**Background**
Telecom rooms and data centres end single-mode cables in 19 inch racks. Installers need a 1U LC duplex fibre patch panel in which incoming cables are anchored, spliced to pigtails and brought out to ports at the front. Racks are full, so other panels sit directly above and below. We expect to sell 4,000 a year.

**Goals**
- 48 LC ports in 24 duplex pairs, to IEC 61754-20.
- Room for 48 splices in protectors 40 to 45 mm long and 2.4 to 3 mm thick.
- No fibre bent tighter than 30 mm radius.
- Splices, slack and cable anchors can be worked on from the front with the panel in the rack, at least 5 mm clear of the panel above.
- Access without tools: at most 15 N from a finger to release and 30 N to open, often with one hand off-centre. Pushing it shut must secure it.
- Four cable entries at the rear, for M20 glands.

**Constraints**
- Rack to IEC 60297: 482.6 mm wide, at most 43.66 mm high, M6 screws on 465.1 x 31.75 mm, and 450 mm between the posts.
- At most 270 mm deep behind the posts' front face, and at most 5 kg.
- Cables and fibre inside weigh up to 20 N.
- Closed, the front withstands a tug or push of 100 N. Open, it may be knocked sideways with 250 N.
- Dry indoor rooms, dusty during building work. Unused ports and entries are closed.
- All housing metal and the cables' strength members are bonded to the rack.
- Factory cost at most 85 euros, ports included, with tooling spread over three years.

The designer's answer:

Positions run from the panel's middle (x), the front plate's face (y) and the underside (z).

**What the brief loads**

Three cases matter: 100 N on the closed front, 250 N sideways on the open front, and 20 N of cable inside. The 43.66 mm height governs nearly every vertical size.

**Getting at splices under a full rack**

1. **A drawer carries everything.** A fixed box with a lift-off top loses: at the 44.45 mm rack pitch, a 43.14 mm panel leaves 1.3 mm above it. Ports, trays, slack and cable anchors therefore travel together, and no cord or pigtail is unplugged.

2. **The stroke is 200 mm.** The tray lid's rear edge lies at y = 188.5, so it comes out to 11.5 mm ahead of the plate's closed position and 8.5 mm ahead of the ears. A 150 mm stroke would leave about 40 mm of it under the panel above. A 250 mm slide would end at y = 268, and the housing's back with its screws needs 22 mm more, which breaks the depth limit.

3. **Two bought ball slides, 35 x 12.7 x 200, guide it.** Plain runners lose. Pulled at one latch, about 198 mm off-centre, with 50 mm still engaged, they jam once friction exceeds 50 / (2 x 198) = 0.13, which painted steel easily does. They can't give full extension either.

4. **The glands sit in the drawer's back wall.** Glands on the housing would leave loose fibre to flex through the whole stroke. This way only sheathed cable moves, and the installer leaves a 200 mm service loop behind. The housing's back is open on both sides, with hemmed lower edges for the cables to slide over. Loose nuts inside the drawer's wall would stay just under the panel above, so each pair of glands screws from behind into a 3 mm steel plate, tapped M20 x 1.5 and riveted there. Push-in plugs close the threads that aren't used.

**Forty-eight ports in one row**

5. **The adapters stand upright.** Laid flat, 24 flanges of 22 mm need 528 mm, and the rack gives 450. Upright at 14.6 mm pitch they take 23 x 14.6 + 9.4 = 345 mm, which leaves room for a latch at each end. Bought LC duplex adapters in the SC simplex footprint come capped.

6. **The front plate is a shallow channel.** A 100 N tug in the middle of a 400 mm span gives 10 N m. Through the cut-outs, a flat 1.2 mm plate has 26 x 1.2² / 6 = 6.2 mm³ and would see about 1,600 MPa. With 10 mm flanges the section is about 62 mm³ and the stress about 160 MPa, against a guaranteed yield of 240.

**Holding it shut**

7. **Two sliding latches sit in the plate.** Thumbscrews would not secure the drawer when it is pushed shut. Each PC-ABS latch slides 4 mm inward. Its pawl reaches 2.1 mm past the inside of the housing wall, so it clears by 1.9 mm. A 22 degree ramp snaps it home. A tug passes from plate to latch to housing, not through the plate's screws.

8. **The spring is 0.6 mm stainless wire**, 5.2 mm outside, with 11 active coils and 21 mm free length. Its rate is 70,000 x 0.6⁴ / (8 x 4.6³ x 11) = 1.06 N/mm: 5.5 N at 15.8 mm, and 9.7 N after the 4 mm stroke.

9. **The wall in front of the pawl's window is a strip 2.5 mm deep and 1.2 mm thick.** If one latch takes all 100 N across the 12 mm window, bending is 100 x 12 / 12 = 100 N mm over 1.25 mm³, or 80 MPa.

10. **Two lugs on the cover stop the drawer** when it is pushed home. They meet its upper tabs at y = 10.

**Keeping every fibre at 30 mm**

11. **Two round spools of 30 mm radius stand at x = ±135.** Their sides line up with the entries at 105 and 165 mm, and their fronts with the trays' inlets.

12. **Two stacked trays hold 24 splices each**: two banks of six grooves, two protectors deep. The innermost groove lies 13 mm off the middle, so a fibre turning to the opposite wall has a radius of (50.7 + 13) / 2 = 31.8 mm. One tray for 48 would need twice the grooves, and the spools leave no room for that beside it.

13. **A brass post stands in front of each entry** and clamps the strength member, so no pull reaches the glass.

**Sheet steel that still fits after powder**

14. **Base, cover, drawer and plate are 1.2 mm sheet**, turret punched, folded and powder coated. Drawer and plate are HC260LA, base and cover DC01. At 4,000 a year the cost aim rules out dies for these large sheets. The process asks for one thickness, one bend radius except at the hems, corner reliefs, and threads and earth points masked.

15. **The cover over the base, and the drawer between its slides, get 0.2 mm of room at each side.** Two coats of 0.07 mm take 0.14 of it. Each slide has 12.9 mm between bare walls, and 12.76 mm coated, for its 12.7 mm.

16. **The ears are 2 mm S235 from a progressive die.** Ears and latches are symmetrical about mid-height, so one tool each serves left and right, 8,000 a year. The nut plates for the glands are 3 mm S235, turret punched, tapped and zinc plated, and also alike on both sides.

17. **Latches, trays, lid and spools are injection moulded.** Tabs, blades and grooves would cost too much by any other route.

**Bonding a drawer that moves**

18. A flexible lead joins the drawer's back wall to the base. Serrated washers under the housing's screws bite bare metal, so the screws join base, cover and ears. The ears are bare round their slots, where the rack screws bond them to the rack. Posts and plate screw to bare spots of the drawer, and the nut plates are riveted to bare spots too.

**Bought**

Slides, adapters with caps, posts, push-in plugs for M20 threads, earth lead, clinch nuts and studs, screws, washers, nuts, rivets and latch clips.

**Order of assembly**

1. Screw the capped adapters to the plate. Slide in springs and latches from its ends and clip them.
2. Press clinch nuts and the earth stud into the base, and screw on the slides.
3. Press studs into the drawer, rivet its back corners and the nut plates, and fit plugs, earth lead and posts. Screw on the plate.
4. Lower the drawer between the slides, push it home with the latches held in, and screw it to them. Connect the earth lead.
5. Fit spools, trays, lid and nuts.
6. Screw on the cover, then the ears.

**Check against the brief**

- Ports: met, 24 x 2 = 48, all LC, which is the interface of IEC 61754-20.
- Splices: met, 2 x 24 = 48, in grooves 54 mm long for protectors of up to 45 mm. The grip on the thinnest and thickest protectors is to be tested.
- Bend radius: met in the trays, with 31.8 mm against 30. The spools' 30 mm has no margin, so moulding scatter can take it under the limit, and their radius must grow by that scatter. Behind the ports, plugs and boots may stand out 31 mm and still leave the pigtails 30 mm to turn before the ties at y = 72; pigtails must be chosen to suit.
- Access: met for splices and slack, not shown for the posts' screws. The lid stands 8.5 mm ahead of the ears above, where 5 mm is asked, spools and posts further. The ports of a like panel above overhang the lid's rear edge, but 19 mm above the drawer's top. Plugs in those ports also stand over the posts' screws, about 27 mm above their heads, so an angled driver or a screw turned from the front has to be worked out. The glands screw in from behind, with no loose nuts to reach under the panel above.
- Release: no tools; 9.7 N from the spring, to be tested with friction.
- One hand: missed at the start, since both latches must be held in together. After that, one hand off-centre should move the drawer. A link must draw in both latches from either one, with softer springs, since 2 x 9.7 = 19.4 N passes the 15 N allowed; its way past the adapters has to be worked out.
- Opening force: to be tested against 30 N. The 0.06 mm of room at each slide is less than folded walls scatter, so the walls must give a little. If they pinch the slides, the room must grow and shims fill it.
- Secures itself when pushed shut: met by the ramps with the present springs, to be tested with the link and softer ones. The pawls have 1 mm of free travel, which the slides' hold-in must keep from rattling.
- Entries: met, four M20 threads behind holes of 20.5 mm.
- Rack fit: met in width, with 482.6 mm before coating, and between the posts, with 435.2 mm over the side screws' heads. The ears' slots, 7 mm high on 465.1 x 31.75 mm, take the M6 screws. Met in height: 43.0 + 0.14 = 43.14 mm leaves 43.66 - 43.14 = 0.52 mm for the scatter of folded sheet, where 43.5 mm bare would leave only 0.02 mm.
- Depth: met, 241 mm of the 270 allowed, to the rear screws' heads.
- Mass: met, about 4.5 kg against 5: 0.36 m² of 1.2 mm sheet is 3.4 kg, the slides 0.5, the rest 0.6.
- 20 N inside: the floor has 1.4 mm beneath it and should sag about 0.4 mm; to be tested.
- 100 N tug or push: to be tested. The plate is highest at about 160 MPa, below the 240 that HC260LA guarantees. DC01 usually yields near 200, but only 140 may be counted on. The drawer's pads must be tried in HC260LA for cracks.
- 250 N sideways, open: to be tested, and the weakest point. Each slide sees 125 N x 0.218 m = 27 N m in its weak direction, which the rating of 35 kg a pair doesn't cover, so its maker must confirm it. The drawer's walls reach an estimated 160 MPa, and the ears' legs would pass yield if the posts didn't hold their flanges flat.
- Dust: met for ports and entries, with caps and plugs. The housing's back is open, so the slides' running in building dust is to be tested.
- Bonding: to be tested for resistance.
- Cost: not costed. Before release, parts, work and tooling spread over 12,000 panels must be summed against the 85 euros. Punched sheet, shared tools for left and right, and bought adapters and slides serve it.

The model that follows doesn't have the latches' link yet; it must be made before release.

design.py (build123d, millimetres) builds the pieces and their assembly, and ends with product, the parts list, where each made piece names the folder of its shop programs. Its other words: bodies: what moves as one, the first standing still; joins: how the copies of a body hold; joints: a tree, each at 0 in the pose drawn; after: joints that move first; holds_by: the pair that keeps a setting, or hand, or load; stops: copies that meet at the end of a range; springs: their two ends; cables: drawn only; order: each copy with the way it comes from, and how far; show: about six seconds of the product at work; stands: false if it is held, hung or bolted down; mounted: what a wall, door or bench holds; carries: the load of its use; yearly: how many are made in a year; spec: the ratings, loads, sizes and flows of such a product; aside: pushed off its place meanwhile; tools: tool points with their payload.

FILE: design.py
"""1U sliding fibre patch panel with 24 LC duplex adapters."""
from math import radians, tan

from build123d import *


# Rack face: IEC 60297 / EIA-310, 19 inch, 1U
RACK_W, H = 482.6, 43  # under 43.66 with the powder on and the folds' scatter
RACK_PITCH, RACK_RISE, RACK_SLOT = 465.1, 31.75, (12, 7)
MID = H / 2

# Sheet steel; every bend has an inside radius of one thickness
T, COAT = 1.2, 0.2  # sheet, and room for the powder between two sheets
BEND = 2 * T
M2, M3, M4, M2_PILOT, M3_CLEAR, M4_CLEAR = 2, 3, 4, 1.8, 3.8, 4.5
COLLAR_H = 1.2  # tapped collars
PAD_D, PAD_H = 10, 3  # embossed pads, each with a screw's head sunk in its back
CLINCH_HOLE, WASHER_T, LOCK_T = 5.4, 0.8, 1  # M4 clinch nuts, plain and serrated washers

# Housing; the front plate's face is y = 0
COVER_X, DEPTH, SEAM, SEAM_GAP = 211.5, 235, 10, 0.5
MOUTH = SEAM + SEAM_GAP
NOTCH_X, NOTCH_W, NOTCH_Y, RELIEF = 193, 23, 13.5, 1.5  # in each notch a lug is turned down, which stops the drawer
LUG_H = 7
BACK_FLANGE_W = 158
BACK_FLANGE_Z, SKIRT_Z = 14, 3  # lower edges of the cover
BASE_X, BASE_BACK, BASE_H = COVER_X - T - COAT, DEPTH - COAT, H - BEND
HEM_XS, HEM_L = (87, 199), 6  # beside that flange the back is open, and the cables slide over a hem
TONGUE_Y, TONGUE_H = 1.5, 32  # the side walls reach forward to the latches
KEEPER_Y, KEEPER_L, KEEPER_H = 4, 8.5, 12
COVER_SCREW_YS, BACK_SCREW_XS = (155, 220), (-60, 60)

# Ears
EAR_T, EAR_H, EAR_FRONT, EAR_R, EAR_SHOULDER = 2, 43, -3, 3.5, 9
LEG_END, LEG_H, LEG_R = 70, 30, 2
EAR_SCREW_YS = (24, 60)
SIDE_SCREW_YS = EAR_SCREW_YS + COVER_SCREW_YS

# Telescopic ball slides, 35 x 12.7, full extension
SLIDE_L, SLIDE_W, STROKE, SLIDE_PLAY = 200, 12.7, 200, 0.05
SLIDE_Y, SLIDE_Z, SLIDE_HOLES = 18, 20, (24, 99, 174)
SLIDE_X = BASE_X - T - PAD_H
OUTER = ((0, 0), (0, 17.5), (9.5, 17.5), (9.5, 13.5), (8, 13.5), (8, 15), (T, 15), (T, 0))
MIDDLE = ((5.7, 0), (5.7, 12), (T, 12), (T, 15), (8, 15), (8, 13.5), (11.5, 13.5), (11.5, 10.5), (10, 10.5), (10, 12), (7, 12), (7, 0))
INNER = ((11.5, 0), (11.5, 9), (7, 9), (7, 12), (10, 12), (10, 10.5), (SLIDE_W, 10.5), (SLIDE_W, 0))

# Front plate
PLATE_X = 209.5
PLATE_SCREW_X, PLATE_SCREW_RISE = 200, 12.95
ADAPTERS, ADAPTER_PITCH = 24, 14.6
CUTOUT, FIXING_PITCH = (9.7, 13.4), 18  # SC simplex footprint, with room for the powder
LATCH_SLOT_X, LATCH_SLOT_H = 187.5, 15  # the slot's end stops the latch
SEAT_X, SEAT_W, SEAT_END, SEAT_HOLE = 187.1, 7, 16.5, 3.8  # spring seat
SEAT_ROOT = SEAT_X - BEND

# Drawer
DRAWER_X, DRAWER_Z = SLIDE_X - SLIDE_W - COAT, 2.6  # the slides keep their full width between the powdered walls
FLOOR = DRAWER_Z + T
DRAWER_BACK, DRAWER_TOP, SIDE_TOP = 205, 40.5, 35  # the side walls pass under the cover's lugs
SIDE_FRONT, SPRING_GAP = 8.5, 8  # they end behind the latches, and are notched for the springs
LIP_TOP, SHOULDER_X = 10.75, 180  # the front lip passes under the adapters' screws, the back wall between the lugs
TAB_W, TAB_END = 7, 204.5  # for the front plate's screws
LOW_TAB_Z, HIGH_TAB_Z = (MID + k * PLATE_SCREW_RISE - TAB_W / 2 for k in (-1, 1))
CORNER_Z, RIVET_X, RIVET_HOLE = 9, 185.5, 3.3  # each side wall laps round the back wall
ENTRY_XS, ENTRY_D = (-165, -105, 105, 165), 20.5  # for M20 glands, which travel with the drawer
M20, PLUG_L = 20, 8
NUT_PLATE, NUT_PLATE_T, NUT_PLATE_X, NUT_RIVET_PITCH = (84, 26), 3, 135, 20  # riveted inside the back wall, so that glands screw in from behind
ANCHOR_Y, ANCHOR_D, ANCHOR_H, ANCHOR_BORE = 178, 8, 22, 3.5  # a post for the strength member before each entry
BRIDGE_L, BRIDGE_W, BRIDGE_H = 18, 4, 3  # for cable ties
BRIDGES = [(x, 72) for x in (-150, -60, 60, 150)]  # the pigtails turn at R30 between their boots and these

# Earth lead from the drawer's back wall to the base's floor
EARTH_X, EARTH_Y, LOOP_X, LOOP_R = -70, 224, 60, 12  # its loop unrolls as the drawer opens
RING_T, RING_L, BARREL_D = 0.8, 16, 4.5  # its ring terminals

# Mouldings
DRAFT, BLEND = 0.55, 0.6

# Latch, measured from the middle of the panel
LATCH_STROKE, LATCH_WALL = 4, 1.5
BEZEL_TIP, BEZEL_CORNER, BEZEL_H, BEZEL_T = 183, 185, 17.6, 2
RECESS_X, RECESS_W, RECESS_H, RECESS_FLOOR, SCOOP = 193, 11, 12, 6, 2.5
LATCH_BODY_H, LATCH_END, GROOVE = 14.4, 208.1, 1.7
PAWL_TIP, PAWL_Y, PAWL_H, PAWL_LAND, RAMP = 211, 5, 10, 0.6, 22
PAWL_BACK = PAWL_Y + PAWL_LAND + (PAWL_TIP - LATCH_END) / tan(radians(RAMP))
LATCH_CORES = (((205.5, 7.3), (8, 2.2, 90)), ((205.5, 0.65), (2.2, 1.4, 0)))  # place; length, width and turn
SPRING_Y, SPRING_D, SPRING_WIRE, SPRING_L, HEEL_T = 12, 5.2, 0.6, 15.8, 2.2
HEEL_X = SEAT_X + SPRING_L + HEEL_T
SPIGOT_D, TIP_D, TIP_L = 3, 3.4, 2.5
CLIP_D, CLIP_T, CLIP_GROOVE = 2.3, 0.6, 0.65  # a DIN 6799 clip behind the seat keeps the latch in the plate

# Adapter: IEC 61754-20 LC duplex ports; lengths run from the optical plane
BODY, BODY_L = (9.3, 13), 12.5
FLANGE, FLANGE_T, FLANGE_R, FLANGE_HOLE = (9.4, 22), 1.5, 1.5, 2.3
PORT, PORT_PITCH, PORT_X, CATCH, WEB = 4.69, 6.25, 1.1, 10, 1
KEY_STEPS = ((4.55, 3.2), (3.5, 3.8), (2.5, 4.6))  # keyway: width, and reach from the port's axis; the first passes the plug's ears
HOLDER_D, HOLDER_L, SLEEVE_BORE = 2.9, 4, 1.25
CAP_L, CAP_HEAD_D, CAP_HEAD_T, CAP_FLARE, CAP_HOLE = 16.5, 5.9, 1.6, 2, 3
CAP_D, CAP_BORE, CAP_BORE_L, CAP_WEB = 4.45, 2.85, 6.5, 1.2  # it grips the sleeve's holder

# Splice trays and slack spools
TRAY_Y, TRAY_L, TRAY_W, TRAY_H, TRAY_R, CORNER_R, WALL = 133, 160, 105, 11, 35, 1.5, 1.8
TRAY_STUD_X, BOSS_D = 28, 8
GROOVES, GROOVE_PITCH, FIRST_GROOVE = 6, 4.6, 13  # in each of two banks, so far out that every fibre turns at R30
BLADE_L, BLADE_T, BLADE_H, KINK_L, KINK = 54, 1.5, 7.5, 34, 0.9  # each blade's kink presses two protectors of 2.4 to 3 against the next
BLADE_SLOT = (46, 3)  # in the floor under a blade, so that it springs
KEEP_L, KEEP_W, KEEP_X = 10, 10, 22  # tabs over the fibre coil
INLET_W, SADDLE_X, SADDLE, TIE_W = 9, 74.5, (7, 4, 1.5), 3.5  # an inlet along the wall at each corner, with a saddle for a tie
LID_T, LID_SKIRT, LID_PLAY = 2.4, 2, 0.6
SPOOL_X, SPOOL_Y, SPOOL_R, SPOOL_H, SPOOL_WALL = 135, 117, 30, 20, 2  # tangent to the entries and the front inlets
SPOOL_TAB_AT, SPOOL_TAB = 36, (18, 14, 3)

ADAPTER_XS = [(i - (ADAPTERS - 1) / 2) * ADAPTER_PITCH for i in range(ADAPTERS)]
PLATE_SCREWS = [(s * PLATE_SCREW_X, MID + k * PLATE_SCREW_RISE) for s in (-1, 1) for k in (1, -1)]
PORTS = [(PORT_X, k * PORT_PITCH / 2) for k in (1, -1)]
SLIDE_SCREW_YS = [SLIDE_Y + y for y in SLIDE_HOLES]
TRAY_STUDS = [(s * TRAY_STUD_X, TRAY_Y) for s in (-1, 1)]
SPOOL_STUDS = [(s * SPOOL_X, SPOOL_Y) for s in (-1, 1)]
ANCHORS = [(x, ANCHOR_Y) for x in ENTRY_XS]
NUT_RIVET_XS = [s * NUT_PLATE_X + k * NUT_RIVET_PITCH / 2 for s in (-1, 1) for k in (-1, 1)]
BLADES = [Rot(Z=turn) * Pos(0, FIRST_GROOVE + (i - 0.5) * GROOVE_PITCH) for i in range(GROOVES + 1) for turn in (0, 180)]
KEEPS = [Pos(x, s * TRAY_W / 2) * Rot(Z=90 * s) for s in (-1, 1) for x in (-KEEP_X, KEEP_X)]
KEEPS += [Rot(Z=turn) * Pos(TRAY_L / 2, 0) for turn in (0, 180)]
SADDLES = GridLocations(2 * SADDLE_X, TRAY_W - 2 * WALL - INLET_W, 2, 2).locations
UP = (Align.CENTER, Align.CENTER, Align.MIN)
DOWN = (Align.CENTER, Align.CENTER, Align.MAX)


def folded(*outside, t=T):
    """Section of a bent sheet, from the corners of its outside, counter-clockwise."""
    with BuildSketch() as section:
        with BuildLine():
            FilletPolyline(*outside, radius=2 * t)
            offset(amount=t, side=Side.LEFT)
        make_face()
    return section.sketch


def emboss(form, places):
    """Raises a form from the sheet, and hollows it one thickness lower."""
    with Locations(*places):
        add(form)
        with Locations((0, 0, -T)):
            add(form, mode=Mode.SUBTRACT)


def screw_pads(places):
    """Embossed pads with walls of 45 degrees, pierced for M4."""
    with BuildPart(mode=Mode.PRIVATE) as pad:
        Cone(PAD_D / 2 + PAD_H, PAD_D / 2, PAD_H, align=UP)
    emboss(pad.part, places)
    with Locations(*places):
        Cylinder(M4_CLEAR / 2, PAD_H, align=UP, mode=Mode.SUBTRACT)


def tapped_collars(d, places):
    with Locations(*places):
        Cylinder((d + T) / 2, COLLAR_H, align=UP)
        Cylinder(d / 2, 4 * T, mode=Mode.SUBTRACT)


def make_base():
    with BuildPart() as base:
        with BuildSketch(Plane.XZ.offset(-MOUTH)):
            add(folded((-BASE_X, BASE_H), (-BASE_X, 0), (BASE_X, 0), (BASE_X, BASE_H)))
        extrude(amount=MOUTH + BEND - BASE_BACK)
        with BuildSketch(Plane.YZ):
            add(folded((DEPTH / 2, 0), (BASE_BACK, 0), (BASE_BACK, BASE_H)))
        extrude(amount=BACK_FLANGE_W / 2, both=True)
        with BuildSketch(Plane.YZ.offset(HEM_XS[0]), Plane.YZ.offset(-HEM_XS[1])):
            with BuildLine():
                fold = JernArc((BASE_BACK - BEND, 0), (1, 0), 1.5 * T, 180)
                Line(fold @ 1, fold @ 1 - (HEM_L, 0))
                offset(amount=T, side=Side.LEFT)
            make_face()
        extrude(amount=HEM_XS[1] - HEM_XS[0])
        with Locations(*[(s * (BASE_X - T / 2), (TONGUE_Y + MOUTH) / 2, MID) for s in (-1, 1)]):
            Box(T, MOUTH - TONGUE_Y, TONGUE_H)
        screw_pads([Pos(s * (BASE_X - T), y, SLIDE_Z) * Rot(Y=-90 * s) for s in (-1, 1) for y in SLIDE_SCREW_YS])
        with BuildSketch(Plane.YZ):
            with Locations((KEEPER_Y + KEEPER_L / 2, MID)):
                Rectangle(KEEPER_L, KEEPER_H)
            with Locations(*[(y, MID) for y in SIDE_SCREW_YS]):
                Circle(CLINCH_HOLE / 2)
        extrude(amount=BASE_X, both=True, mode=Mode.SUBTRACT)
        with Locations(*[Pos(x, BASE_BACK, MID) * Rot(X=90) for x in BACK_SCREW_XS]):
            Cylinder(CLINCH_HOLE / 2, 2 * T, mode=Mode.SUBTRACT)
        with Locations((EARTH_X, EARTH_Y)):
            Cylinder(M4 / 2, 2 * T, mode=Mode.SUBTRACT)  # for a clinch stud
    return base.part


def make_cover():
    with BuildPart() as cover:
        with BuildSketch(Plane.XZ.offset(-MOUTH)):
            add(folded((COVER_X, SKIRT_Z), (COVER_X, H), (-COVER_X, H), (-COVER_X, SKIRT_Z)))
        extrude(amount=MOUTH + T - DEPTH)
        with BuildSketch(Plane.YZ):
            add(folded((DEPTH + T, BACK_FLANGE_Z), (DEPTH + T, H), (DEPTH / 2, H)))
        extrude(amount=BACK_FLANGE_W / 2, both=True)
        with Locations((-NOTCH_X, 0, H), (NOTCH_X, 0, H)):
            Box(NOTCH_W, 2 * NOTCH_Y, 2 * T, mode=Mode.SUBTRACT)
        with BuildSketch(Plane.YZ.offset(-NOTCH_X), Plane.YZ.offset(NOTCH_X)):
            add(folded((NOTCH_Y, H), (SEAM, H), (SEAM, H - LUG_H)))
        extrude(amount=NOTCH_W / 2 - RELIEF, both=True)
        with BuildSketch(Plane.YZ):
            with Locations(*[(y, MID) for y in SIDE_SCREW_YS]):
                Circle(M4_CLEAR / 2)
        extrude(amount=COVER_X, both=True, mode=Mode.SUBTRACT)
        with Locations(*[Pos(x, DEPTH, MID) * Rot(X=90) for x in BACK_SCREW_XS]):
            Cylinder(M4_CLEAR / 2, 2 * T, mode=Mode.SUBTRACT)
    return cover.part


def make_ear():
    """The right ear; turned over, it is the left one."""
    with BuildPart() as ear:
        with BuildSketch():
            add(folded((COVER_X, LEG_END), (COVER_X, EAR_FRONT), (RACK_W / 2, EAR_FRONT), t=EAR_T))
        extrude(amount=EAR_H / 2, both=True)
        with Locations(*[(COVER_X, EAR_SHOULDER + LEG_END / 2, k * (LEG_H + EAR_H) / 2) for k in (-1, 1)]):
            Box(2 * EAR_T, LEG_END, EAR_H, mode=Mode.SUBTRACT)
        fillet(ear.edges().filter_by(Axis.Y).group_by(Axis.X)[-1], EAR_R)
        fillet(ear.edges().filter_by(Axis.X).filter_by_position(Axis.Y, EAR_SHOULDER, LEG_END), LEG_R)
        with BuildSketch(Plane.XZ):
            with Locations((RACK_PITCH / 2, -RACK_RISE / 2), (RACK_PITCH / 2, RACK_RISE / 2)):
                SlotOverall(*RACK_SLOT)
        extrude(amount=-EAR_FRONT, mode=Mode.SUBTRACT)
        with Locations(*[Pos(COVER_X, y) * Rot(Y=90) for y in EAR_SCREW_YS]):
            Cylinder(M4_CLEAR / 2, 2 * EAR_T, mode=Mode.SUBTRACT)
    return ear.part


def make_front_plate():
    with BuildPart() as plate:
        with BuildSketch(Plane.YZ):
            add(folded((SEAM, H), (0, H), (0, 0), (SEAM, 0)))
        extrude(amount=PLATE_X, both=True)
        with BuildSketch(Plane.XZ):
            with Locations(*[(x, MID) for x in ADAPTER_XS]):
                Rectangle(*CUTOUT)
                with GridLocations(0, FIXING_PITCH, 1, 2):
                    Circle(M2_PILOT / 2)  # the screws form their own threads
            with Locations(*PLATE_SCREWS):
                Circle(M3_CLEAR / 2)
            with Locations((-PLATE_X, MID), (PLATE_X, MID)):
                Rectangle(2 * (PLATE_X - LATCH_SLOT_X), LATCH_SLOT_H)
                Rectangle(2 * (PLATE_X - SEAT_ROOT), SEAT_W + 2 * RELIEF)
        extrude(amount=-T, mode=Mode.SUBTRACT)
        with BuildSketch(Plane.XY.offset(MID)):
            add(folded((SEAT_ROOT - T, 0), (SEAT_X, 0), (SEAT_X, SEAT_END)))
            mirror(about=Plane.YZ)
        extrude(amount=SEAT_W / 2, both=True)
        with Locations(Pos(0, SPRING_Y, MID) * Rot(Y=90)):
            Cylinder(SEAT_HOLE / 2, 2 * SEAT_X, mode=Mode.SUBTRACT)
    return plate.part


def make_drawer():
    floor_x, floor_y, lap = DRAWER_X - BEND, DRAWER_BACK - BEND, DRAWER_BACK + COAT + T
    with BuildPart() as bridge:
        with BuildSketch(Plane.XZ):
            Trapezoid(BRIDGE_L, BRIDGE_H, 45, align=(Align.CENTER, Align.MIN))
        extrude(amount=BRIDGE_W / 2, both=True)
    with BuildPart() as drawer:
        # the right half: floor with lip and back wall, side wall, its lap, and two tabs
        with BuildSketch(Plane.YZ):
            add(folded((T, LIP_TOP), (T, DRAWER_Z), (DRAWER_BACK, DRAWER_Z), (DRAWER_BACK, SIDE_TOP)))
        extrude(amount=floor_x)
        with Locations((0, DRAWER_BACK - T, SIDE_TOP)):
            Box(SHOULDER_X, T, DRAWER_TOP - SIDE_TOP, align=Align.MIN)
        with BuildSketch(Plane.XZ.offset(-SIDE_FRONT)):
            add(folded((SHOULDER_X, DRAWER_Z), (DRAWER_X, DRAWER_Z), (DRAWER_X, SIDE_TOP)))
        extrude(amount=SIDE_FRONT - floor_y)
        with BuildSketch(Plane.XY.offset(CORNER_Z)):
            add(folded((DRAWER_X, floor_y), (DRAWER_X, lap), (SHOULDER_X, lap)))
        extrude(amount=SIDE_TOP - CORNER_Z)
        with BuildSketch(Plane.XY.offset(HIGH_TAB_Z)):
            add(folded((DRAWER_X - T, SEAM), (DRAWER_X - T, T), (TAB_END, T)))
        extrude(amount=DRAWER_TOP - HIGH_TAB_Z)
        with Locations((SHOULDER_X, T, LOW_TAB_Z)):
            Box(TAB_END - SHOULDER_X, T, TAB_W, align=Align.MIN)
        with Locations((DRAWER_X, SIDE_FRONT, MID)):
            Box(2 * T, 2 * (SEAT_END - SIDE_FRONT), SPRING_GAP, mode=Mode.SUBTRACT)
        with Locations(*[Pos(DRAWER_X, y, SLIDE_Z) * Rot(Y=90) for y in SLIDE_SCREW_YS]):
            Cylinder(M4_CLEAR / 2, 2 * T, mode=Mode.SUBTRACT)
        mirror(about=Plane.YZ)
        tapped_collars(M3, [Pos(x, 2 * T, z) * Rot(X=-90) for x, z in PLATE_SCREWS])
        emboss(bridge.part, [Pos(x, y, FLOOR) for x, y in BRIDGES])
        screw_pads([Pos(x, y, FLOOR) for x, y in ANCHORS])
        with Locations(*[(x, y, FLOOR) for x, y in TRAY_STUDS + SPOOL_STUDS]):
            Cylinder(M4 / 2, 2 * T, mode=Mode.SUBTRACT)  # for clinch studs
        with BuildSketch(Plane.XZ.offset(-DRAWER_BACK)):
            with Locations(*[(x, MID) for x in ENTRY_XS]):
                Circle(ENTRY_D / 2)
            with Locations(*[(x, MID) for x in (-RIVET_X, RIVET_X, *NUT_RIVET_XS)]):
                Circle(RIVET_HOLE / 2)
            with Locations((EARTH_X, MID)):
                Circle(M4 / 2)
        extrude(amount=2 * T, both=True, mode=Mode.SUBTRACT)
    return drawer.part


def latch_recess():
    """The finger recess: square where the finger pushes, scooped opposite."""
    front, lean = -COAT - BEZEL_T, RECESS_FLOOR * tan(radians(1))
    with BuildPart() as recess:
        for y, inboard, outboard in ((front, 0, 0), (RECESS_FLOOR, lean, SCOOP)):
            with BuildSketch(Plane.XZ.offset(-y)):
                with Locations((RECESS_X + inboard, 0)):
                    RectangleRounded(RECESS_W - inboard - outboard, RECESS_H - 2 * inboard, 1, align=(Align.MIN, Align.CENTER))
        loft()
        fillet(recess.edges().group_by(Axis.Y)[-1], BLEND)
    return recess.part

def make_latch():
    """The right latch; turned over, it is the left one."""
    front, back = -COAT - BEZEL_T, RECESS_FLOOR + LATCH_WALL
    inboard, root = RECESS_X - LATCH_WALL, HEEL_X - HEEL_T
    spigot = make_ring(0, (TIP_D, TIP_L), (CLIP_D, CLIP_GROOVE), (SPIGOT_D, T + SPRING_L + HEEL_T / 2))
    with BuildPart() as latch:
        with BuildSketch():
            with Locations((BEZEL_TIP - 1, front)):
                Rectangle(PLATE_X - BEZEL_TIP + 1, BEZEL_T, align=Align.MIN)
        extrude(amount=BEZEL_H / 2, taper=DRAFT)
        fillet(latch.edges().group_by(Axis.Z)[-1].sort_by(Axis.Y)[0], BLEND)
        with BuildSketch(Plane.XZ):
            Polygon((BEZEL_TIP, 0), (BEZEL_CORNER, BEZEL_H / 2), (0, BEZEL_H / 2), (0, 0), align=None)
        extrude(amount=-front, mode=Mode.SUBTRACT)
        # body, and the rib that runs behind the plate
        with BuildSketch():
            Polygon((inboard, -T), (LATCH_END, -T), (LATCH_END, RECESS_FLOOR), (root, RECESS_FLOOR), (root, back), (inboard, back), align=None)
        extrude(amount=LATCH_BODY_H / 2, taper=DRAFT)
        with BuildSketch():
            with Locations((inboard, GROOVE - COAT)):
                Rectangle(LATCH_END - inboard, LATCH_WALL, align=Align.MIN)
        extrude(amount=BEZEL_H / 2, taper=DRAFT)
        # pawl with its ramp, and the heel that the spring presses
        with BuildSketch():
            Polygon((root, PAWL_Y), (PAWL_TIP, PAWL_Y), (PAWL_TIP, PAWL_Y + PAWL_LAND), (LATCH_END, PAWL_BACK),
                    (HEEL_X, PAWL_BACK), (HEEL_X, SEAT_END), (root, SEAT_END), align=None)
        extrude(amount=PAWL_H / 2, taper=DRAFT)
        with BuildSketch(Plane.XY.offset(LATCH_WALL / 2)):
            for place, size in LATCH_CORES:
                with Locations(place):
                    SlotOverall(*size)
        extrude(amount=LATCH_BODY_H / 2, taper=-DRAFT, mode=Mode.SUBTRACT)
        mirror(about=Plane.XY)
        with Locations(Pos(SEAT_X - T - CLIP_T - TIP_L, SPRING_Y) * Rot(Y=90)):
            add(spigot)
        add(latch_recess(), mode=Mode.SUBTRACT)
    return latch.part


def make_latch_spring():
    with BuildPart() as spring:
        Cylinder(SPRING_D / 2, SPRING_L, align=UP)
        Hole(SPRING_D / 2 - SPRING_WIRE)
    return spring.part

def make_adapter():
    with BuildPart() as adapter:
        with BuildSketch():
            RectangleRounded(*FLANGE, FLANGE_R)
            with GridLocations(0, FIXING_PITCH, 1, 2):
                Circle(FLANGE_HOLE / 2, mode=Mode.SUBTRACT)
        extrude(amount=FLANGE_T)
        Box(*BODY, BODY_L, align=UP)
        with BuildSketch(Plane.XY.offset(WEB)):
            with Locations(*PORTS):
                Rectangle(PORT, PORT)
                Rectangle(KEY_STEPS[-1][1], PORT, align=(Align.MAX, Align.CENTER))  # room for the plug's ears behind the catch
        extrude(amount=CATCH - WEB, mode=Mode.SUBTRACT)
        with BuildSketch(Plane.XY.offset(CATCH)):
            with Locations(*PORTS):
                Rectangle(PORT, PORT)
                for width, reach in KEY_STEPS:
                    Rectangle(reach, width, align=(Align.MAX, Align.CENTER))
        extrude(amount=BODY_L - CATCH, mode=Mode.SUBTRACT)
        with Locations(*PORTS):
            Cylinder(HOLDER_D / 2, HOLDER_L, align=UP)
            Hole(SLEEVE_BORE / 2)
        mirror(about=Plane.XY)
    return adapter.part


def make_dust_cap():
    head, floor = CAP_L - CAP_HEAD_T, CAP_BORE_L + CAP_WEB
    with BuildPart() as cap:
        with BuildSketch(Plane.XZ) as section:
            Polygon((CAP_BORE / 2, 0), (CAP_D / 2, 0), (CAP_D / 2, head - CAP_FLARE), (CAP_HEAD_D / 2, head), (CAP_HEAD_D / 2, CAP_L),
                    (CAP_HOLE / 2, CAP_L), (CAP_HOLE / 2, floor), (0, floor), (0, CAP_BORE_L), (CAP_BORE / 2, CAP_BORE_L), align=None)
            fillet(section.vertices().group_by(Axis.Y)[-1], 0.4)
        revolve(axis=Axis.Z)
    return cap.part


def tray_windows():
    """The rooms under the tray's tabs, saddles and blades, open through its floor."""
    with BuildPart() as windows:
        with BuildSketch():
            with Locations(*[place * Pos(0.3 - WALL, 0) for place in KEEPS]):
                Rectangle(KEEP_L + 1, KEEP_W + 1.5, align=(Align.MAX, Align.CENTER))
        extrude(amount=TRAY_H - WALL, taper=1)
        with Locations(*SADDLES):
            Box(TIE_W, INLET_W - 1, WALL, align=UP)
        with Locations(*[place * Pos(0, KINK / 2) for place in BLADES[:2 * GROOVES]]):  # the two outermost blades stay rigid
            Box(*BLADE_SLOT, WALL, align=UP)
    return windows.part


def make_splice_tray():
    spine = [(-BLADE_L / 2, 0), (-KINK_L / 2, 0), (0, KINK), (KINK_L / 2, 0), (BLADE_L / 2, 0)]
    with BuildPart() as tray:
        # round end walls, which stop short of the long ones
        for inset, taper, mode in ((0, DRAFT, Mode.ADD), (WALL, -DRAFT, Mode.SUBTRACT)):
            with BuildSketch(Plane.XY.offset(WALL)):
                RectangleRounded(TRAY_L - 2 * inset, TRAY_W - 2 * inset, TRAY_R - inset)
            extrude(amount=TRAY_H - WALL, taper=taper, mode=mode)
        with BuildSketch(Plane.XY.offset(WALL)):
            Rectangle(TRAY_L + WALL, TRAY_W - 2 * (WALL + INLET_W))
        extrude(amount=TRAY_H, taper=DRAFT, mode=Mode.INTERSECT)
        with BuildSketch(Plane.XY.offset(WALL)):
            with GridLocations(0, TRAY_W - WALL, 1, 2):
                Rectangle(TRAY_L - 2 * CORNER_R, WALL)
        extrude(amount=TRAY_H - WALL, taper=DRAFT)
        with BuildSketch():
            RectangleRounded(TRAY_L, TRAY_W, CORNER_R)
        extrude(amount=WALL)
        roots = tray.edges().filter_by(Axis.X).group_by(Axis.Z)[1]
        fillet(roots.filter_by_position(Axis.Y, WALL / 2 - TRAY_W / 2, TRAY_W / 2 - WALL / 2).group_by(SortBy.LENGTH)[-1], BLEND)
        with BuildSketch(Plane.XY.offset(WALL)):
            with Locations(*BLADES):
                Polygon(*[(x, y - BLADE_T / 2) for x, y in spine], *[(x, y + BLADE_T / 2) for x, y in reversed(spine)], align=None)
        extrude(amount=BLADE_H, taper=DRAFT)
        with Locations(*[place * Pos(Z=WALL) for place in SADDLES]):
            Box(*SADDLE, align=UP)
        with Locations((-TRAY_STUD_X, 0), (TRAY_STUD_X, 0)):
            Cone(BOSS_D / 2, BOSS_D / 2 - 0.2, TRAY_H, align=UP)
            Cone(M4_CLEAR / 2 - 0.1, M4_CLEAR / 2 + 0.1, TRAY_H, align=UP, mode=Mode.SUBTRACT)
        with BuildSketch(Plane.XY.offset(TRAY_H)):
            with Locations(*[place * Pos(-WALL / 2, 0) for place in KEEPS]):
                Rectangle(KEEP_L, KEEP_W, align=(Align.MAX, Align.CENTER))
        extrude(amount=-WALL)
        add(tray_windows(), mode=Mode.SUBTRACT)
    return tray.part


def make_tray_lid():
    with BuildPart() as lid:
        with BuildSketch(Plane.XY.offset(-LID_SKIRT)):
            rim = LID_PLAY + LID_T
            RectangleRounded(TRAY_L + 2 * rim, TRAY_W + 2 * rim, CORNER_R + rim)
        extrude(amount=LID_SKIRT + LID_T, taper=1)
        with BuildSketch(Plane.XY.offset(-LID_SKIRT)):
            RectangleRounded(TRAY_L + 2 * LID_PLAY, TRAY_W + 2 * LID_PLAY, CORNER_R + LID_PLAY)
        extrude(amount=LID_SKIRT, taper=1, mode=Mode.SUBTRACT)
        inside, outside = lid.faces().filter_by(Plane.XY).sort_by(Axis.Z)[1:]
        fillet(inside.edges(), BLEND)
        fillet(outside.edges(), LID_T)
        with Locations((-TRAY_STUD_X, 0), (TRAY_STUD_X, 0)):
            Hole(M4_CLEAR / 2)
    return lid.part


def make_spool():
    """A round cup; the fibre runs round it under four tabs."""
    with BuildPart() as spool:
        with BuildSketch(Plane.XY.offset(SPOOL_H)):
            with PolarLocations(SPOOL_TAB_AT, 4):
                RectangleRounded(*SPOOL_TAB)
        extrude(amount=-SPOOL_WALL)
        for inset, mode in ((0, Mode.ADD), (SPOOL_WALL, Mode.SUBTRACT)):
            with BuildSketch(Plane.XY.offset(inset)):
                Circle(SPOOL_R - inset)
            extrude(amount=SPOOL_H - inset, taper=-1, mode=mode)
        fillet(spool.faces().filter_by(Plane.XY).sort_by(Axis.Z)[1].edges(), BLEND)
        Hole(M4_CLEAR / 2)
    return spool.part


def make_slide_member(half, play=0, collars=()):
    """One member of the left slide; collars: the x of the face on which its tapped collars stand, and their turn."""
    with BuildPart() as member:
        with BuildSketch(Plane.XZ):
            Polygon(*reversed(half), *[(x, -z) for x, z in half[1:-1]], align=None)
            if play:
                offset(amount=-play, kind=Kind.INTERSECTION)
        extrude(amount=SLIDE_L, dir=(0, 1, 0))
        if collars:
            tapped_collars(M4, [Pos(collars[0], y) * Rot(Y=collars[1]) for y in SLIDE_HOLES])
    return member.part


def make_screw(d, length, head_d, head_h):
    with BuildPart() as screw:
        Cylinder(head_d / 2, head_h, align=UP)
        fillet(screw.edges().sort_by(Axis.Z)[-1], 0.55 * head_h)
        Cylinder(d / 2, length, align=DOWN)
        with BuildSketch(Plane.XY.offset(head_h)):
            Rectangle(head_d / 2, d / 4)
            Rectangle(d / 4, head_d / 2)
        extrude(amount=-0.6 * head_h, mode=Mode.SUBTRACT)
    return screw.part


def make_ring(bore, *steps):
    """A round part: its bore, and (diameter, length) of each step from z = 0 up."""
    with BuildPart() as ring:
        z = 0
        for d, length in steps:
            with Locations((0, 0, z)):
                Cylinder(d / 2, length, align=UP)
            z += length
        if bore:
            Hole(bore / 2)
    return ring.part


def make_lock_nut():
    with BuildPart() as nut:
        with BuildSketch():
            RegularPolygon(3.5, 6, major_radius=False)
        extrude(amount=3.2)
        Cylinder(3.3, 5, align=UP)
        Hole(M4 / 2)
    return nut.part


def make_clinch_nut():
    with BuildPart() as nut:
        Cylinder(7.9 / 2, 2, align=UP)
        Cylinder(CLINCH_HOLE / 2, 0.9, align=DOWN)
        Hole(M4 / 2)
    return nut.part


def make_clip():
    with BuildPart() as clip:
        add(make_ring(CLIP_D, (6, CLIP_T)))
        Box(1.9, 6, CLIP_T, align=(Align.CENTER, Align.MAX, Align.MIN), mode=Mode.SUBTRACT)
    return clip.part


def make_anchor_post():
    with BuildPart() as post:
        add(make_ring(M4, (ANCHOR_D, ANCHOR_H)))
        with Locations(Pos(Z=MID - FLOOR - PAD_H) * Rot(X=90)):
            Hole(ANCHOR_BORE / 2)
    return post.part


def make_ring_terminal():
    with BuildPart() as terminal:
        Box(RING_L / 2, BARREL_D / 2, RING_T, align=(Align.MIN, Align.CENTER, Align.MIN))
        Cylinder(4, RING_T, align=UP)
        Hole(4.3 / 2)
        with Locations(Pos(RING_L, 0, BARREL_D / 2) * Rot(Y=90)):
            Cylinder(BARREL_D / 2, RING_L / 2 + 1, align=DOWN)
    return terminal.part


def make_rivet(grip):
    with BuildPart() as rivet:
        with BuildSketch(Plane.XZ):
            with BuildLine():
                RadiusArc((0, 1.8), (2.6, 0), 2.8)
                Polyline((2.6, 0), (1.5, 0), (1.5, -grip), (2.6, -grip))
                RadiusArc((2.6, -grip), (0, -grip - 1.8), 2.8)
                Line((0, -grip - 1.8), (0, 1.8))
            make_face()
        revolve(axis=Axis.Z)
    return rivet.part


def make_nut_plate():
    """Two tapped holes, for the glands or plugs of one side."""
    with BuildPart() as plate:
        with BuildSketch():
            RectangleRounded(*NUT_PLATE, 2)
            with Locations(*[(x - NUT_PLATE_X, 0) for x in ENTRY_XS[2:]]):
                Circle(M20 / 2, mode=Mode.SUBTRACT)
            with GridLocations(NUT_RIVET_PITCH, 0, 2, 1):
                Circle(RIVET_HOLE / 2, mode=Mode.SUBTRACT)
        extrude(amount=NUT_PLATE_T)
    return plate.part


def make_entry_plug():
    with BuildPart() as plug:
        Cylinder(12, 3, align=UP)
        Cylinder(M20 / 2, PLUG_L, align=DOWN)
        Cylinder(8, PLUG_L, align=DOWN, mode=Mode.SUBTRACT)
    return plug.part


if __name__ == "__main__":
    ear, latch, spring, clip = make_ear(), make_latch(), make_latch_spring(), make_clip()
    adapter, cap, tray, spool = make_adapter(), make_dust_cap(), make_splice_tray(), make_spool()
    outer, inner = make_slide_member(OUTER, collars=(T, 90)), make_slide_member(INNER, collars=(SLIDE_W - T, -90))
    middle = make_slide_member(MIDDLE, SLIDE_PLAY)
    rivet = make_rivet(2 * T + COAT)  # a set rivet swells to fill its hole
    cover_screw, long_screw, button_screw = make_screw(M4, 6, 8, 3.1), make_screw(M4, 8, 8, 3.1), make_screw(M4, 6, 7.6, 2.2)
    plate_screw, adapter_screw = make_screw(M3, 4, 7, 1), make_screw(M2, 6, 3.5, 1.3)
    washer, lock_washer = make_ring(4.3, (9, WASHER_T)), make_ring(4.3, (8, LOCK_T))
    clinch_nut, lock_nut, thumb_nut = make_clinch_nut(), make_lock_nut(), make_ring(M4, (8, 5.2), (16, 4))
    long_stud, short_stud = make_ring(0, (M4, 35)), make_ring(0, (M4, 10))
    plug, post, terminal = make_entry_plug(), make_anchor_post(), make_ring_terminal()
    nut_plate, nut_rivet = make_nut_plate(), make_rivet(T + NUT_PLATE_T)

    outward, inward, forward, backward = Rot(Y=90), Rot(Y=-90), Rot(X=90), Rot(X=-90)
    sides = [Pos(0, 0, MID) * Rot(Y=turn) for turn in (180, 0)]
    slides = [Pos(0, SLIDE_Y, SLIDE_Z) * Rot(Y=turn) * Pos(-SLIDE_X, 0) for turn in (0, 180)]
    ear_seats = [side * Pos(COVER_X + EAR_T, y) * outward for side in sides for y in EAR_SCREW_YS]
    cover_seats = [side * Pos(COVER_X, y) * outward for side in sides for y in COVER_SCREW_YS]
    cover_seats += [Pos(x, DEPTH + T, MID) * backward for x in BACK_SCREW_XS]
    earths = [Pos(EARTH_X, EARTH_Y, T), Pos(EARTH_X, DRAWER_BACK, MID) * backward]
    faces = [Pos(x, -FLANGE_T, MID) * turn for turn in (forward, backward) for x in ADAPTER_XS]
    lid_z, pad_z = FLOOR + 2 * TRAY_H, FLOOR + PAD_H
    assembly = Compound(children=[
        Location() * make_base(),  # Base-1
        *[side * Pos(BASE_X - T, y) * inward * clinch_nut for side in sides for y in SIDE_SCREW_YS],  # Clinch nut
        *[Pos(x, BASE_BACK - T, MID) * forward * clinch_nut for x in BACK_SCREW_XS],  # Clinch nut
        Location() * make_cover(),  # Cover-1
        *[side * ear for side in sides],  # Ear
        *[seat * lock_washer for seat in ear_seats + cover_seats + earths],  # Lock washer
        *[seat * Pos(Z=LOCK_T) * long_screw for seat in ear_seats],  # Ear screw
        *[seat * Pos(Z=LOCK_T) * cover_screw for seat in cover_seats],  # Cover screw
        *[place * outer for place in slides],  # Slide outer
        *[place * middle for place in slides],  # Slide middle
        *[place * inner for place in slides],  # Slide inner
        *[place * Pos(-T, y) * inward * button_screw for place in slides for y in SLIDE_HOLES],  # Slide screw
        *[place * Pos(SLIDE_W + COAT + T, y) * outward * button_screw for place in slides for y in SLIDE_HOLES],  # Slide screw
        Location() * make_drawer(),  # Drawer-1
        *[Pos(s * RIVET_X, DRAWER_BACK - T, MID) * forward * rivet for s in (-1, 1)],  # Rivet
        *[Pos(s * NUT_PLATE_X, DRAWER_BACK - T, MID) * forward * nut_plate for s in (-1, 1)],  # Nut plate
        *[Pos(x, DRAWER_BACK - T - NUT_PLATE_T, MID) * forward * nut_rivet for x in NUT_RIVET_XS],  # Nut plate rivet
        *[Pos(x, DRAWER_BACK, MID) * backward * plug for x in ENTRY_XS],  # Entry plug
        *[place * Pos(Z=-T) * short_stud for place in earths],  # Earth stud
        *[place * Pos(Z=LOCK_T) * terminal for place in earths],  # Earth terminal
        *[place * Pos(Z=LOCK_T + RING_T) * lock_nut for place in earths],  # Earth nut
        Location() * make_front_plate(),  # Front plate-1
        *[Pos(x, 0, z) * forward * plate_screw for x, z in PLATE_SCREWS],  # Plate screw
        *[side * latch for side in sides],  # Latch
        *[side * Pos(SEAT_X, SPRING_Y) * outward * spring for side in sides],  # Latch spring
        *[side * Pos(SEAT_X - T, SPRING_Y) * inward * clip for side in sides],  # Latch clip
        *[place * adapter for place in faces[:ADAPTERS]],  # Adapter
        *[place * Pos(x, y, WEB) * cap for place in faces for x, y in PORTS],  # Dust cap
        *[place * Pos(0, k * FIXING_PITCH / 2, FLANGE_T) * adapter_screw for place in faces[:ADAPTERS] for k in (1, -1)],  # Adapter screw
        *[Pos(x, y, DRAWER_Z) * long_stud for x, y in TRAY_STUDS],  # Tray stud
        *[Pos(0, TRAY_Y, FLOOR + k * TRAY_H) * tray for k in (0, 1)],  # Splice tray
        Pos(0, TRAY_Y, lid_z) * make_tray_lid(),  # Tray lid-1
        *[Pos(x, y, lid_z + LID_T) * thumb_nut for x, y in TRAY_STUDS],  # Thumb nut
        *[Pos(x, y, DRAWER_Z) * short_stud for x, y in SPOOL_STUDS],  # Spool stud
        *[Pos(x, y, FLOOR) * Rot(Z=45) * spool for x, y in SPOOL_STUDS],  # Spool
        *[Pos(x, y, FLOOR + SPOOL_WALL) * washer for x, y in SPOOL_STUDS],  # Spool washer
        *[Pos(x, y, FLOOR + SPOOL_WALL + WASHER_T) * lock_nut for x, y in SPOOL_STUDS],  # Spool nut
        *[Pos(x, y, pad_z) * post for x, y in ANCHORS],  # Anchor post
        *[Pos(x, y, pad_z - T) * Rot(X=180) * button_screw for x, y in ANCHORS],  # Post screw
        *[Pos(x, y, pad_z + ANCHOR_H) * long_screw for x, y in ANCHORS],  # Anchor screw
    ])


def copies(name, last, first=1):
    return [f"{name}-{n}" for n in range(first, last + 1)]


def put(names, way, travel):
    return {"put": names, "from": way, "travel": travel}


def thread(d, pitch, length):
    return [{"male": True, "d": d, "pitch": pitch, "from": [0, 0, 0], "to": [0, 0, -length]}]


def tapped(start, end):
    return {"male": False, "d": M4, "pitch": 0.7, "from": start, "to": end}


LEFT, RIGHT, FRONT, BACK, ABOVE, BELOW = [-1, 0, 0], [1, 0, 0], [0, -1, 0], [0, 1, 0], [0, 0, 1], [0, 0, -1]
BLACK_STEEL = {"material": "steel DC01", "finish": "#2b2d33 paint"}  # powder; the large pieces are first deburred by hand
SLIDE = {"bought": "telescopic ball bearing slide 35 x 12.7 x 200, full extension, tapped M4, with end stops and hold-in, 35 kg a pair",
         "material": "steel", "finish": "zinc steel"}
IN_DRAWER = {"Drawer": 1, "Slide inner": 2, "Rivet": 2, "Nut plate": 2, "Nut plate rivet": 4, "Entry plug": 4, "Front plate": 1, "Plate screw": 4, "Latch spring": 2,
             "Adapter": ADAPTERS, "Dust cap": 4 * ADAPTERS, "Adapter screw": 2 * ADAPTERS, "Tray stud": 2, "Splice tray": 2,
             "Tray lid": 1, "Thumb nut": 2, "Spool stud": 2, "Spool": 2, "Spool washer": 2, "Spool nut": 2,
             "Anchor post": 4, "Post screw": 4, "Anchor screw": 4}
BASE_EARTH = ["Earth stud-1", "Lock washer-11", "Earth terminal-1", "Earth nut-1"]
DRAWER_EARTH = ["Earth stud-2", "Lock washer-12", "Earth terminal-2", "Earth nut-2"]
CLINCHED = copies("Tray stud", 2) + copies("Spool stud", 2)
LATCHES = (("left latch", 1, -1), ("right latch", 2, 1))
FREED, LATCHED = ({name: at for name, n, s in LATCHES} for at in (LATCH_STROKE, 0))
STAGE = {"type": "slide", "at": [0, SLIDE_Y, SLIDE_Z], "axis": FRONT, "range": [0, STROKE / 2]}
OPEN, SHUT = ({name: at for name in ("left slide", "right slide", "drawer")} for at in (STROKE / 2, 0))
LEAD_Y, LEAD_Z = (face + LOCK_T + BARREL_D / 2 for face in (DRAWER_BACK, T))

product = {
    "name": "1U sliding fibre patch panel, 24 LC duplex",
    "yearly": 4000,
    "pieces": {
        "Base": {"folder": "base", **BLACK_STEEL},
        "Cover": {"folder": "cover", **BLACK_STEEL},
        "Ear": {"folder": "ear", **BLACK_STEEL, "material": "mild steel S235"},
        "Drawer": {"folder": "drawer", **BLACK_STEEL, "material": "steel HC260LA"},
        "Front plate": {"folder": "front_plate", **BLACK_STEEL, "material": "steel HC260LA"},
        "Nut plate": {"folder": "nut_plate", "material": "mild steel S235", "finish": "zinc steel"},
        "Latch": {"folder": "latch", "material": "PC-ABS", "finish": "black plastic"},
        "Latch spring": {"folder": "latch_spring", "material": "stainless steel 304", "finish": "stainless steel"},
        "Splice tray": {"folder": "splice_tray", "material": "ABS", "finish": "#e8e6dc plastic"},

        "Tray lid": {"folder": "tray_lid", "material": "PVC", "finish": "clear"},
        "Spool": {"folder": "spool", "material": "ABS", "finish": "#e8e6dc plastic"},
        "Slide outer": {**SLIDE, "grams": 95, "threads": [tapped([0, y, 0], [T + COLLAR_H, y, 0]) for y in SLIDE_HOLES]},
        "Slide middle": {**SLIDE, "grams": 90},
        "Slide inner": {**SLIDE, "grams": 60, "threads": [tapped([SLIDE_W, y, 0], [SLIDE_W - T - COLLAR_H, y, 0]) for y in SLIDE_HOLES]},
        "Adapter": {"bought": "LC duplex adapter, single-mode, zirconia sleeves, SC footprint with flange", "material": "PC", "finish": "#1f78c8 plastic", "grams": 2.6},
        "Dust cap": {"bought": "LC dust cap, supplied in the adapter", "material": "PP", "finish": "white plastic", "grams": 0.16},
        "Entry plug": {"bought": "push-in plug for M20 threads", "material": "PP", "finish": "black plastic", "grams": 2},
        "Nut plate rivet": {"bought": "RIVET 3x4.2"},
        "Anchor post": {"bought": "strength member post 8 x 22, tapped M4, cross hole 3.5", "material": "brass", "finish": "brass", "grams": 6.5,
                        "threads": [tapped([0, 0, 0], [0, 0, ANCHOR_H])]},
        "Earth terminal": {"bought": "ring terminal M4, crimped on an earth lead 2.5 mm2 x 270", "material": "copper", "finish": "tin", "grams": 1},
        "Lock washer": {"bought": "serrated lock washer DIN 6798 A4.3", "material": "steel", "finish": "zinc steel", "grams": 0.2},
        "Plate screw": {"bought": "wafer head screw M3x4, cross recess", "material": "steel", "finish": "zinc steel", "grams": 0.5, "threads": thread(M3, 0.5, 4)},
        "Adapter screw": {"bought": "thread-forming pan head screw DIN 7500 M2x6", "material": "steel", "finish": "zinc steel", "grams": 0.2, "threads": thread(M2, -0.4, 6)},
        "Rivet": {"bought": "RIVET 3x2.6"},
        "Clinch nut": {"bought": "CLINCH M4"},
        "Ear screw": {"bought": "ISO7045 M4x8"},
        "Cover screw": {"bought": "ISO7045 M4x6"},
        "Slide screw": {"bought": "ISO7380 M4x6"},
        "Latch clip": {"bought": "DIN6799 2.3"},
        "Earth stud": {"bought": "STUD M4x10"},
        "Earth nut": {"bought": "ISO10511 M4"},
        "Tray stud": {"bought": "STUD M4x35"},
        "Thumb nut": {"bought": "DIN466 M4"},
        "Spool stud": {"bought": "STUD M4x10"},
        "Spool washer": {"bought": "ISO7089 M4"},
        "Spool nut": {"bought": "ISO10511 M4"},
        "Post screw": {"bought": "ISO7380 M4x6"},
        "Anchor screw": {"bought": "ISO7045 M4x8"},
    },
    "bodies": {"housing": ["Base-1"],
               "left slide": ["Slide middle-1"], "right slide": ["Slide middle-2"],
               "drawer": [copy for name, count in IN_DRAWER.items() for copy in copies(name, count)] + copies("Slide screw", 12, 7) + DRAWER_EARTH,
               **{name: [f"Latch-{n}", f"Latch clip-{n}"] for name, n, s in LATCHES}},
    "joins": [*[[copy, "Drawer-1", "press"] for copy in CLINCHED + DRAWER_EARTH[:1]],  # clinched: the sheet flows into a groove
              *[[copy, "Base-1", "press"] for copy in copies("Clinch nut", 10) + BASE_EARTH[:1]],
              *[[f"Entry plug-{n}", f"Nut plate-{(n + 1) // 2}", "press"] for n in range(1, 5)],  # pulled out where a gland goes in
              *[[f"Dust cap-{n + 1}", f"Adapter-{n // 2 % ADAPTERS + 1}", "press"] for n in range(4 * ADAPTERS)]],  # the caps pull off by hand
    # The middle members run out half the stroke, and the drawer the other half on them; both latches hold it all shut
    "joints": [{"name": "left slide", "on": "housing", "moves": "left slide", **STAGE, "after": FREED, "holds_by": ["Latch-1", "Base-1"]},
               {"name": "right slide", "on": "housing", "moves": "right slide", **STAGE, "after": {**FREED, "left slide": STROKE / 2}},
               {"name": "drawer", "on": "left slide", "moves": "drawer", **STAGE, "holds_by": ["Latch-2", "Base-1"],
                "after": {**FREED, "left slide": STROKE / 2, "right slide": STROKE / 2}},
               *[{"name": name, "type": "slide", "on": "drawer", "moves": name, "at": [s * PLATE_SCREW_X, T / 2, MID],
                  "axis": [-s, 0, 0], "range": [0, LATCH_STROKE]} for name, n, s in LATCHES]],
    "stops": [{"joint": "left slide", "at": 0, "between": ["Drawer-1", "Cover-1"]},
              *[{"joint": name, "at": at, "between": [f"{piece}-{n}", "Front plate-1"]}
                for name, n, s in LATCHES for at, piece in ((0, "Latch clip"), (LATCH_STROKE, "Latch"))]],
    "springs": [{"copy": f"Latch spring-{n}", "from": ["drawer", [s * SEAT_X, SPRING_Y, MID]],
                 "to": [name, [s * (SEAT_X + SPRING_L), SPRING_Y, MID]]} for name, n, s in LATCHES],

    "cables": [{"d": 3.5, "finish": "#6fae2e plastic", "through": [
        ["housing", [EARTH_X + RING_L, EARTH_Y, LEAD_Z], RIGHT],
        ["left slide", [LOOP_X, EARTH_Y, LEAD_Z], RIGHT],
        ["left slide", [LOOP_X + LOOP_R, (EARTH_Y + LEAD_Y) / 2, (LEAD_Z + MID) / 2], [0, -1, 1]],
        ["left slide", [LOOP_X, LEAD_Y, MID], LEFT],
        ["drawer", [EARTH_X + RING_L, LEAD_Y, MID], LEFT]]}],
    "order": [
        {"group": "plate", "steps": [
            {"put": ["Front plate-1"]},
            put(copies("Adapter", ADAPTERS), FRONT, 25),
            put(copies("Dust cap", 2 * ADAPTERS), FRONT, 15), put(copies("Dust cap", 4 * ADAPTERS, 2 * ADAPTERS + 1), BACK, 15),
            put(copies("Adapter screw", 2 * ADAPTERS), FRONT, 20),
            *[put([f"{name}-{n}"], [s, 0, 0], 30) for _, n, s in LATCHES for name in ("Latch spring", "Latch")],
            put(copies("Latch clip", 2), BACK, 10)]},
        {"group": "base", "steps": [
            {"put": ["Base-1"]},
            put(copies("Clinch nut", 4), RIGHT, 10), put(copies("Clinch nut", 8, 5), LEFT, 10), put(copies("Clinch nut", 10, 9), FRONT, 10),
            put(BASE_EARTH[:1], BELOW, 15),
            *[step for _, n, s in LATCHES for step in (
                put([f"Slide {member}-{n}" for member in ("outer", "middle", "inner")], ABOVE, 45),
                put(copies("Slide screw", 3 * n, 3 * n - 2), [s, 0, 0], 12))]]},
        {"put": ["Drawer-1"]},
        put(CLINCHED, BELOW, 40), put(DRAWER_EARTH[:1], FRONT, 15),
        put(copies("Nut plate", 2), FRONT, 15),
        put(copies("Rivet", 2), BACK, 10), put(copies("Nut plate rivet", 4), BACK, 10), put(copies("Entry plug", 4), BACK, 15),
        *[put([copy], BACK, 15) for copy in DRAWER_EARTH[1:]],
        put(copies("Anchor post", 4), ABOVE, 40), put(copies("Post screw", 4), BELOW, 10), put(copies("Anchor screw", 4), ABOVE, 20),
        put(["@plate"], FRONT, 25),
        put(copies("Plate screw", 4), FRONT, 20),
        # the base lies still; the drawer is lowered between the slides and pushed home
        {"put": ["@base"], "path": [[0, 12, 0], [0, 0, -45]],
         "aside": {f"{name}-{n}": [-s * LATCH_STROKE, 0, 0] for _, n, s in LATCHES for name in ("Latch", "Latch clip")}},
        put(copies("Slide screw", 9, 7), RIGHT, 10), put(copies("Slide screw", 12, 10), LEFT, 10),
        *[put([copy], ABOVE, 45) for copy in BASE_EARTH[1:]],
        *[put(copies(name, 2), ABOVE, 45) for name in ("Spool", "Spool washer", "Spool nut")],
        *[put([copy], ABOVE, 45) for copy in ("Splice tray-1", "Splice tray-2", "Tray lid-1")],
        put(copies("Thumb nut", 2), ABOVE, 35),
        put(["Cover-1"], ABOVE, 45),
        put(copies("Lock washer", 10, 9), BACK, 12), put(copies("Cover screw", 6, 5), BACK, 12),
        *[put(names, [s, 0, 0], 12) for _, n, s in LATCHES for names in (
            [f"Ear-{n}"], copies("Lock washer", 2 * n, 2 * n - 1) + copies("Lock washer", 2 * n + 4, 2 * n + 3),
            copies("Ear screw", 2 * n, 2 * n - 1) + copies("Cover screw", 2 * n, 2 * n - 1))]],
    "show": [{"move": FREED, "seconds": 0.7}, {"move": OPEN, "seconds": 1.8}, {"move": LATCHED, "seconds": 0.6},
             {"move": FREED, "seconds": 0.6}, {"move": SHUT, "seconds": 1.8}, {"move": LATCHED, "seconds": 0.5}],
    "stands": False,
    "mounted": ["Ear-1", "Ear-2"],
    "carries": [{"on": ["Drawer-1"], "newtons": 20}],
    "spec": {"size": [RACK_W, None, H], "grams": 4500, "ip": 20,
             "loads": [{"on": "Front plate-1", "newtons": 100, "way": FRONT, "at": [0, 0, MID]},
                       {"on": "Front plate-1", "newtons": 250, "way": RIGHT, "at": [0, 0, MID]}],
             "mates": [["Ear-1", "rack 19 1U"], ["Adapter-1", "LC adapter"]],
             "swap": {"pull": FRONT, "grip": "Latch-1", "release": "left latch", "tools": False}},  # both latches, to open the drawer; the whole panel takes four rack screws
}
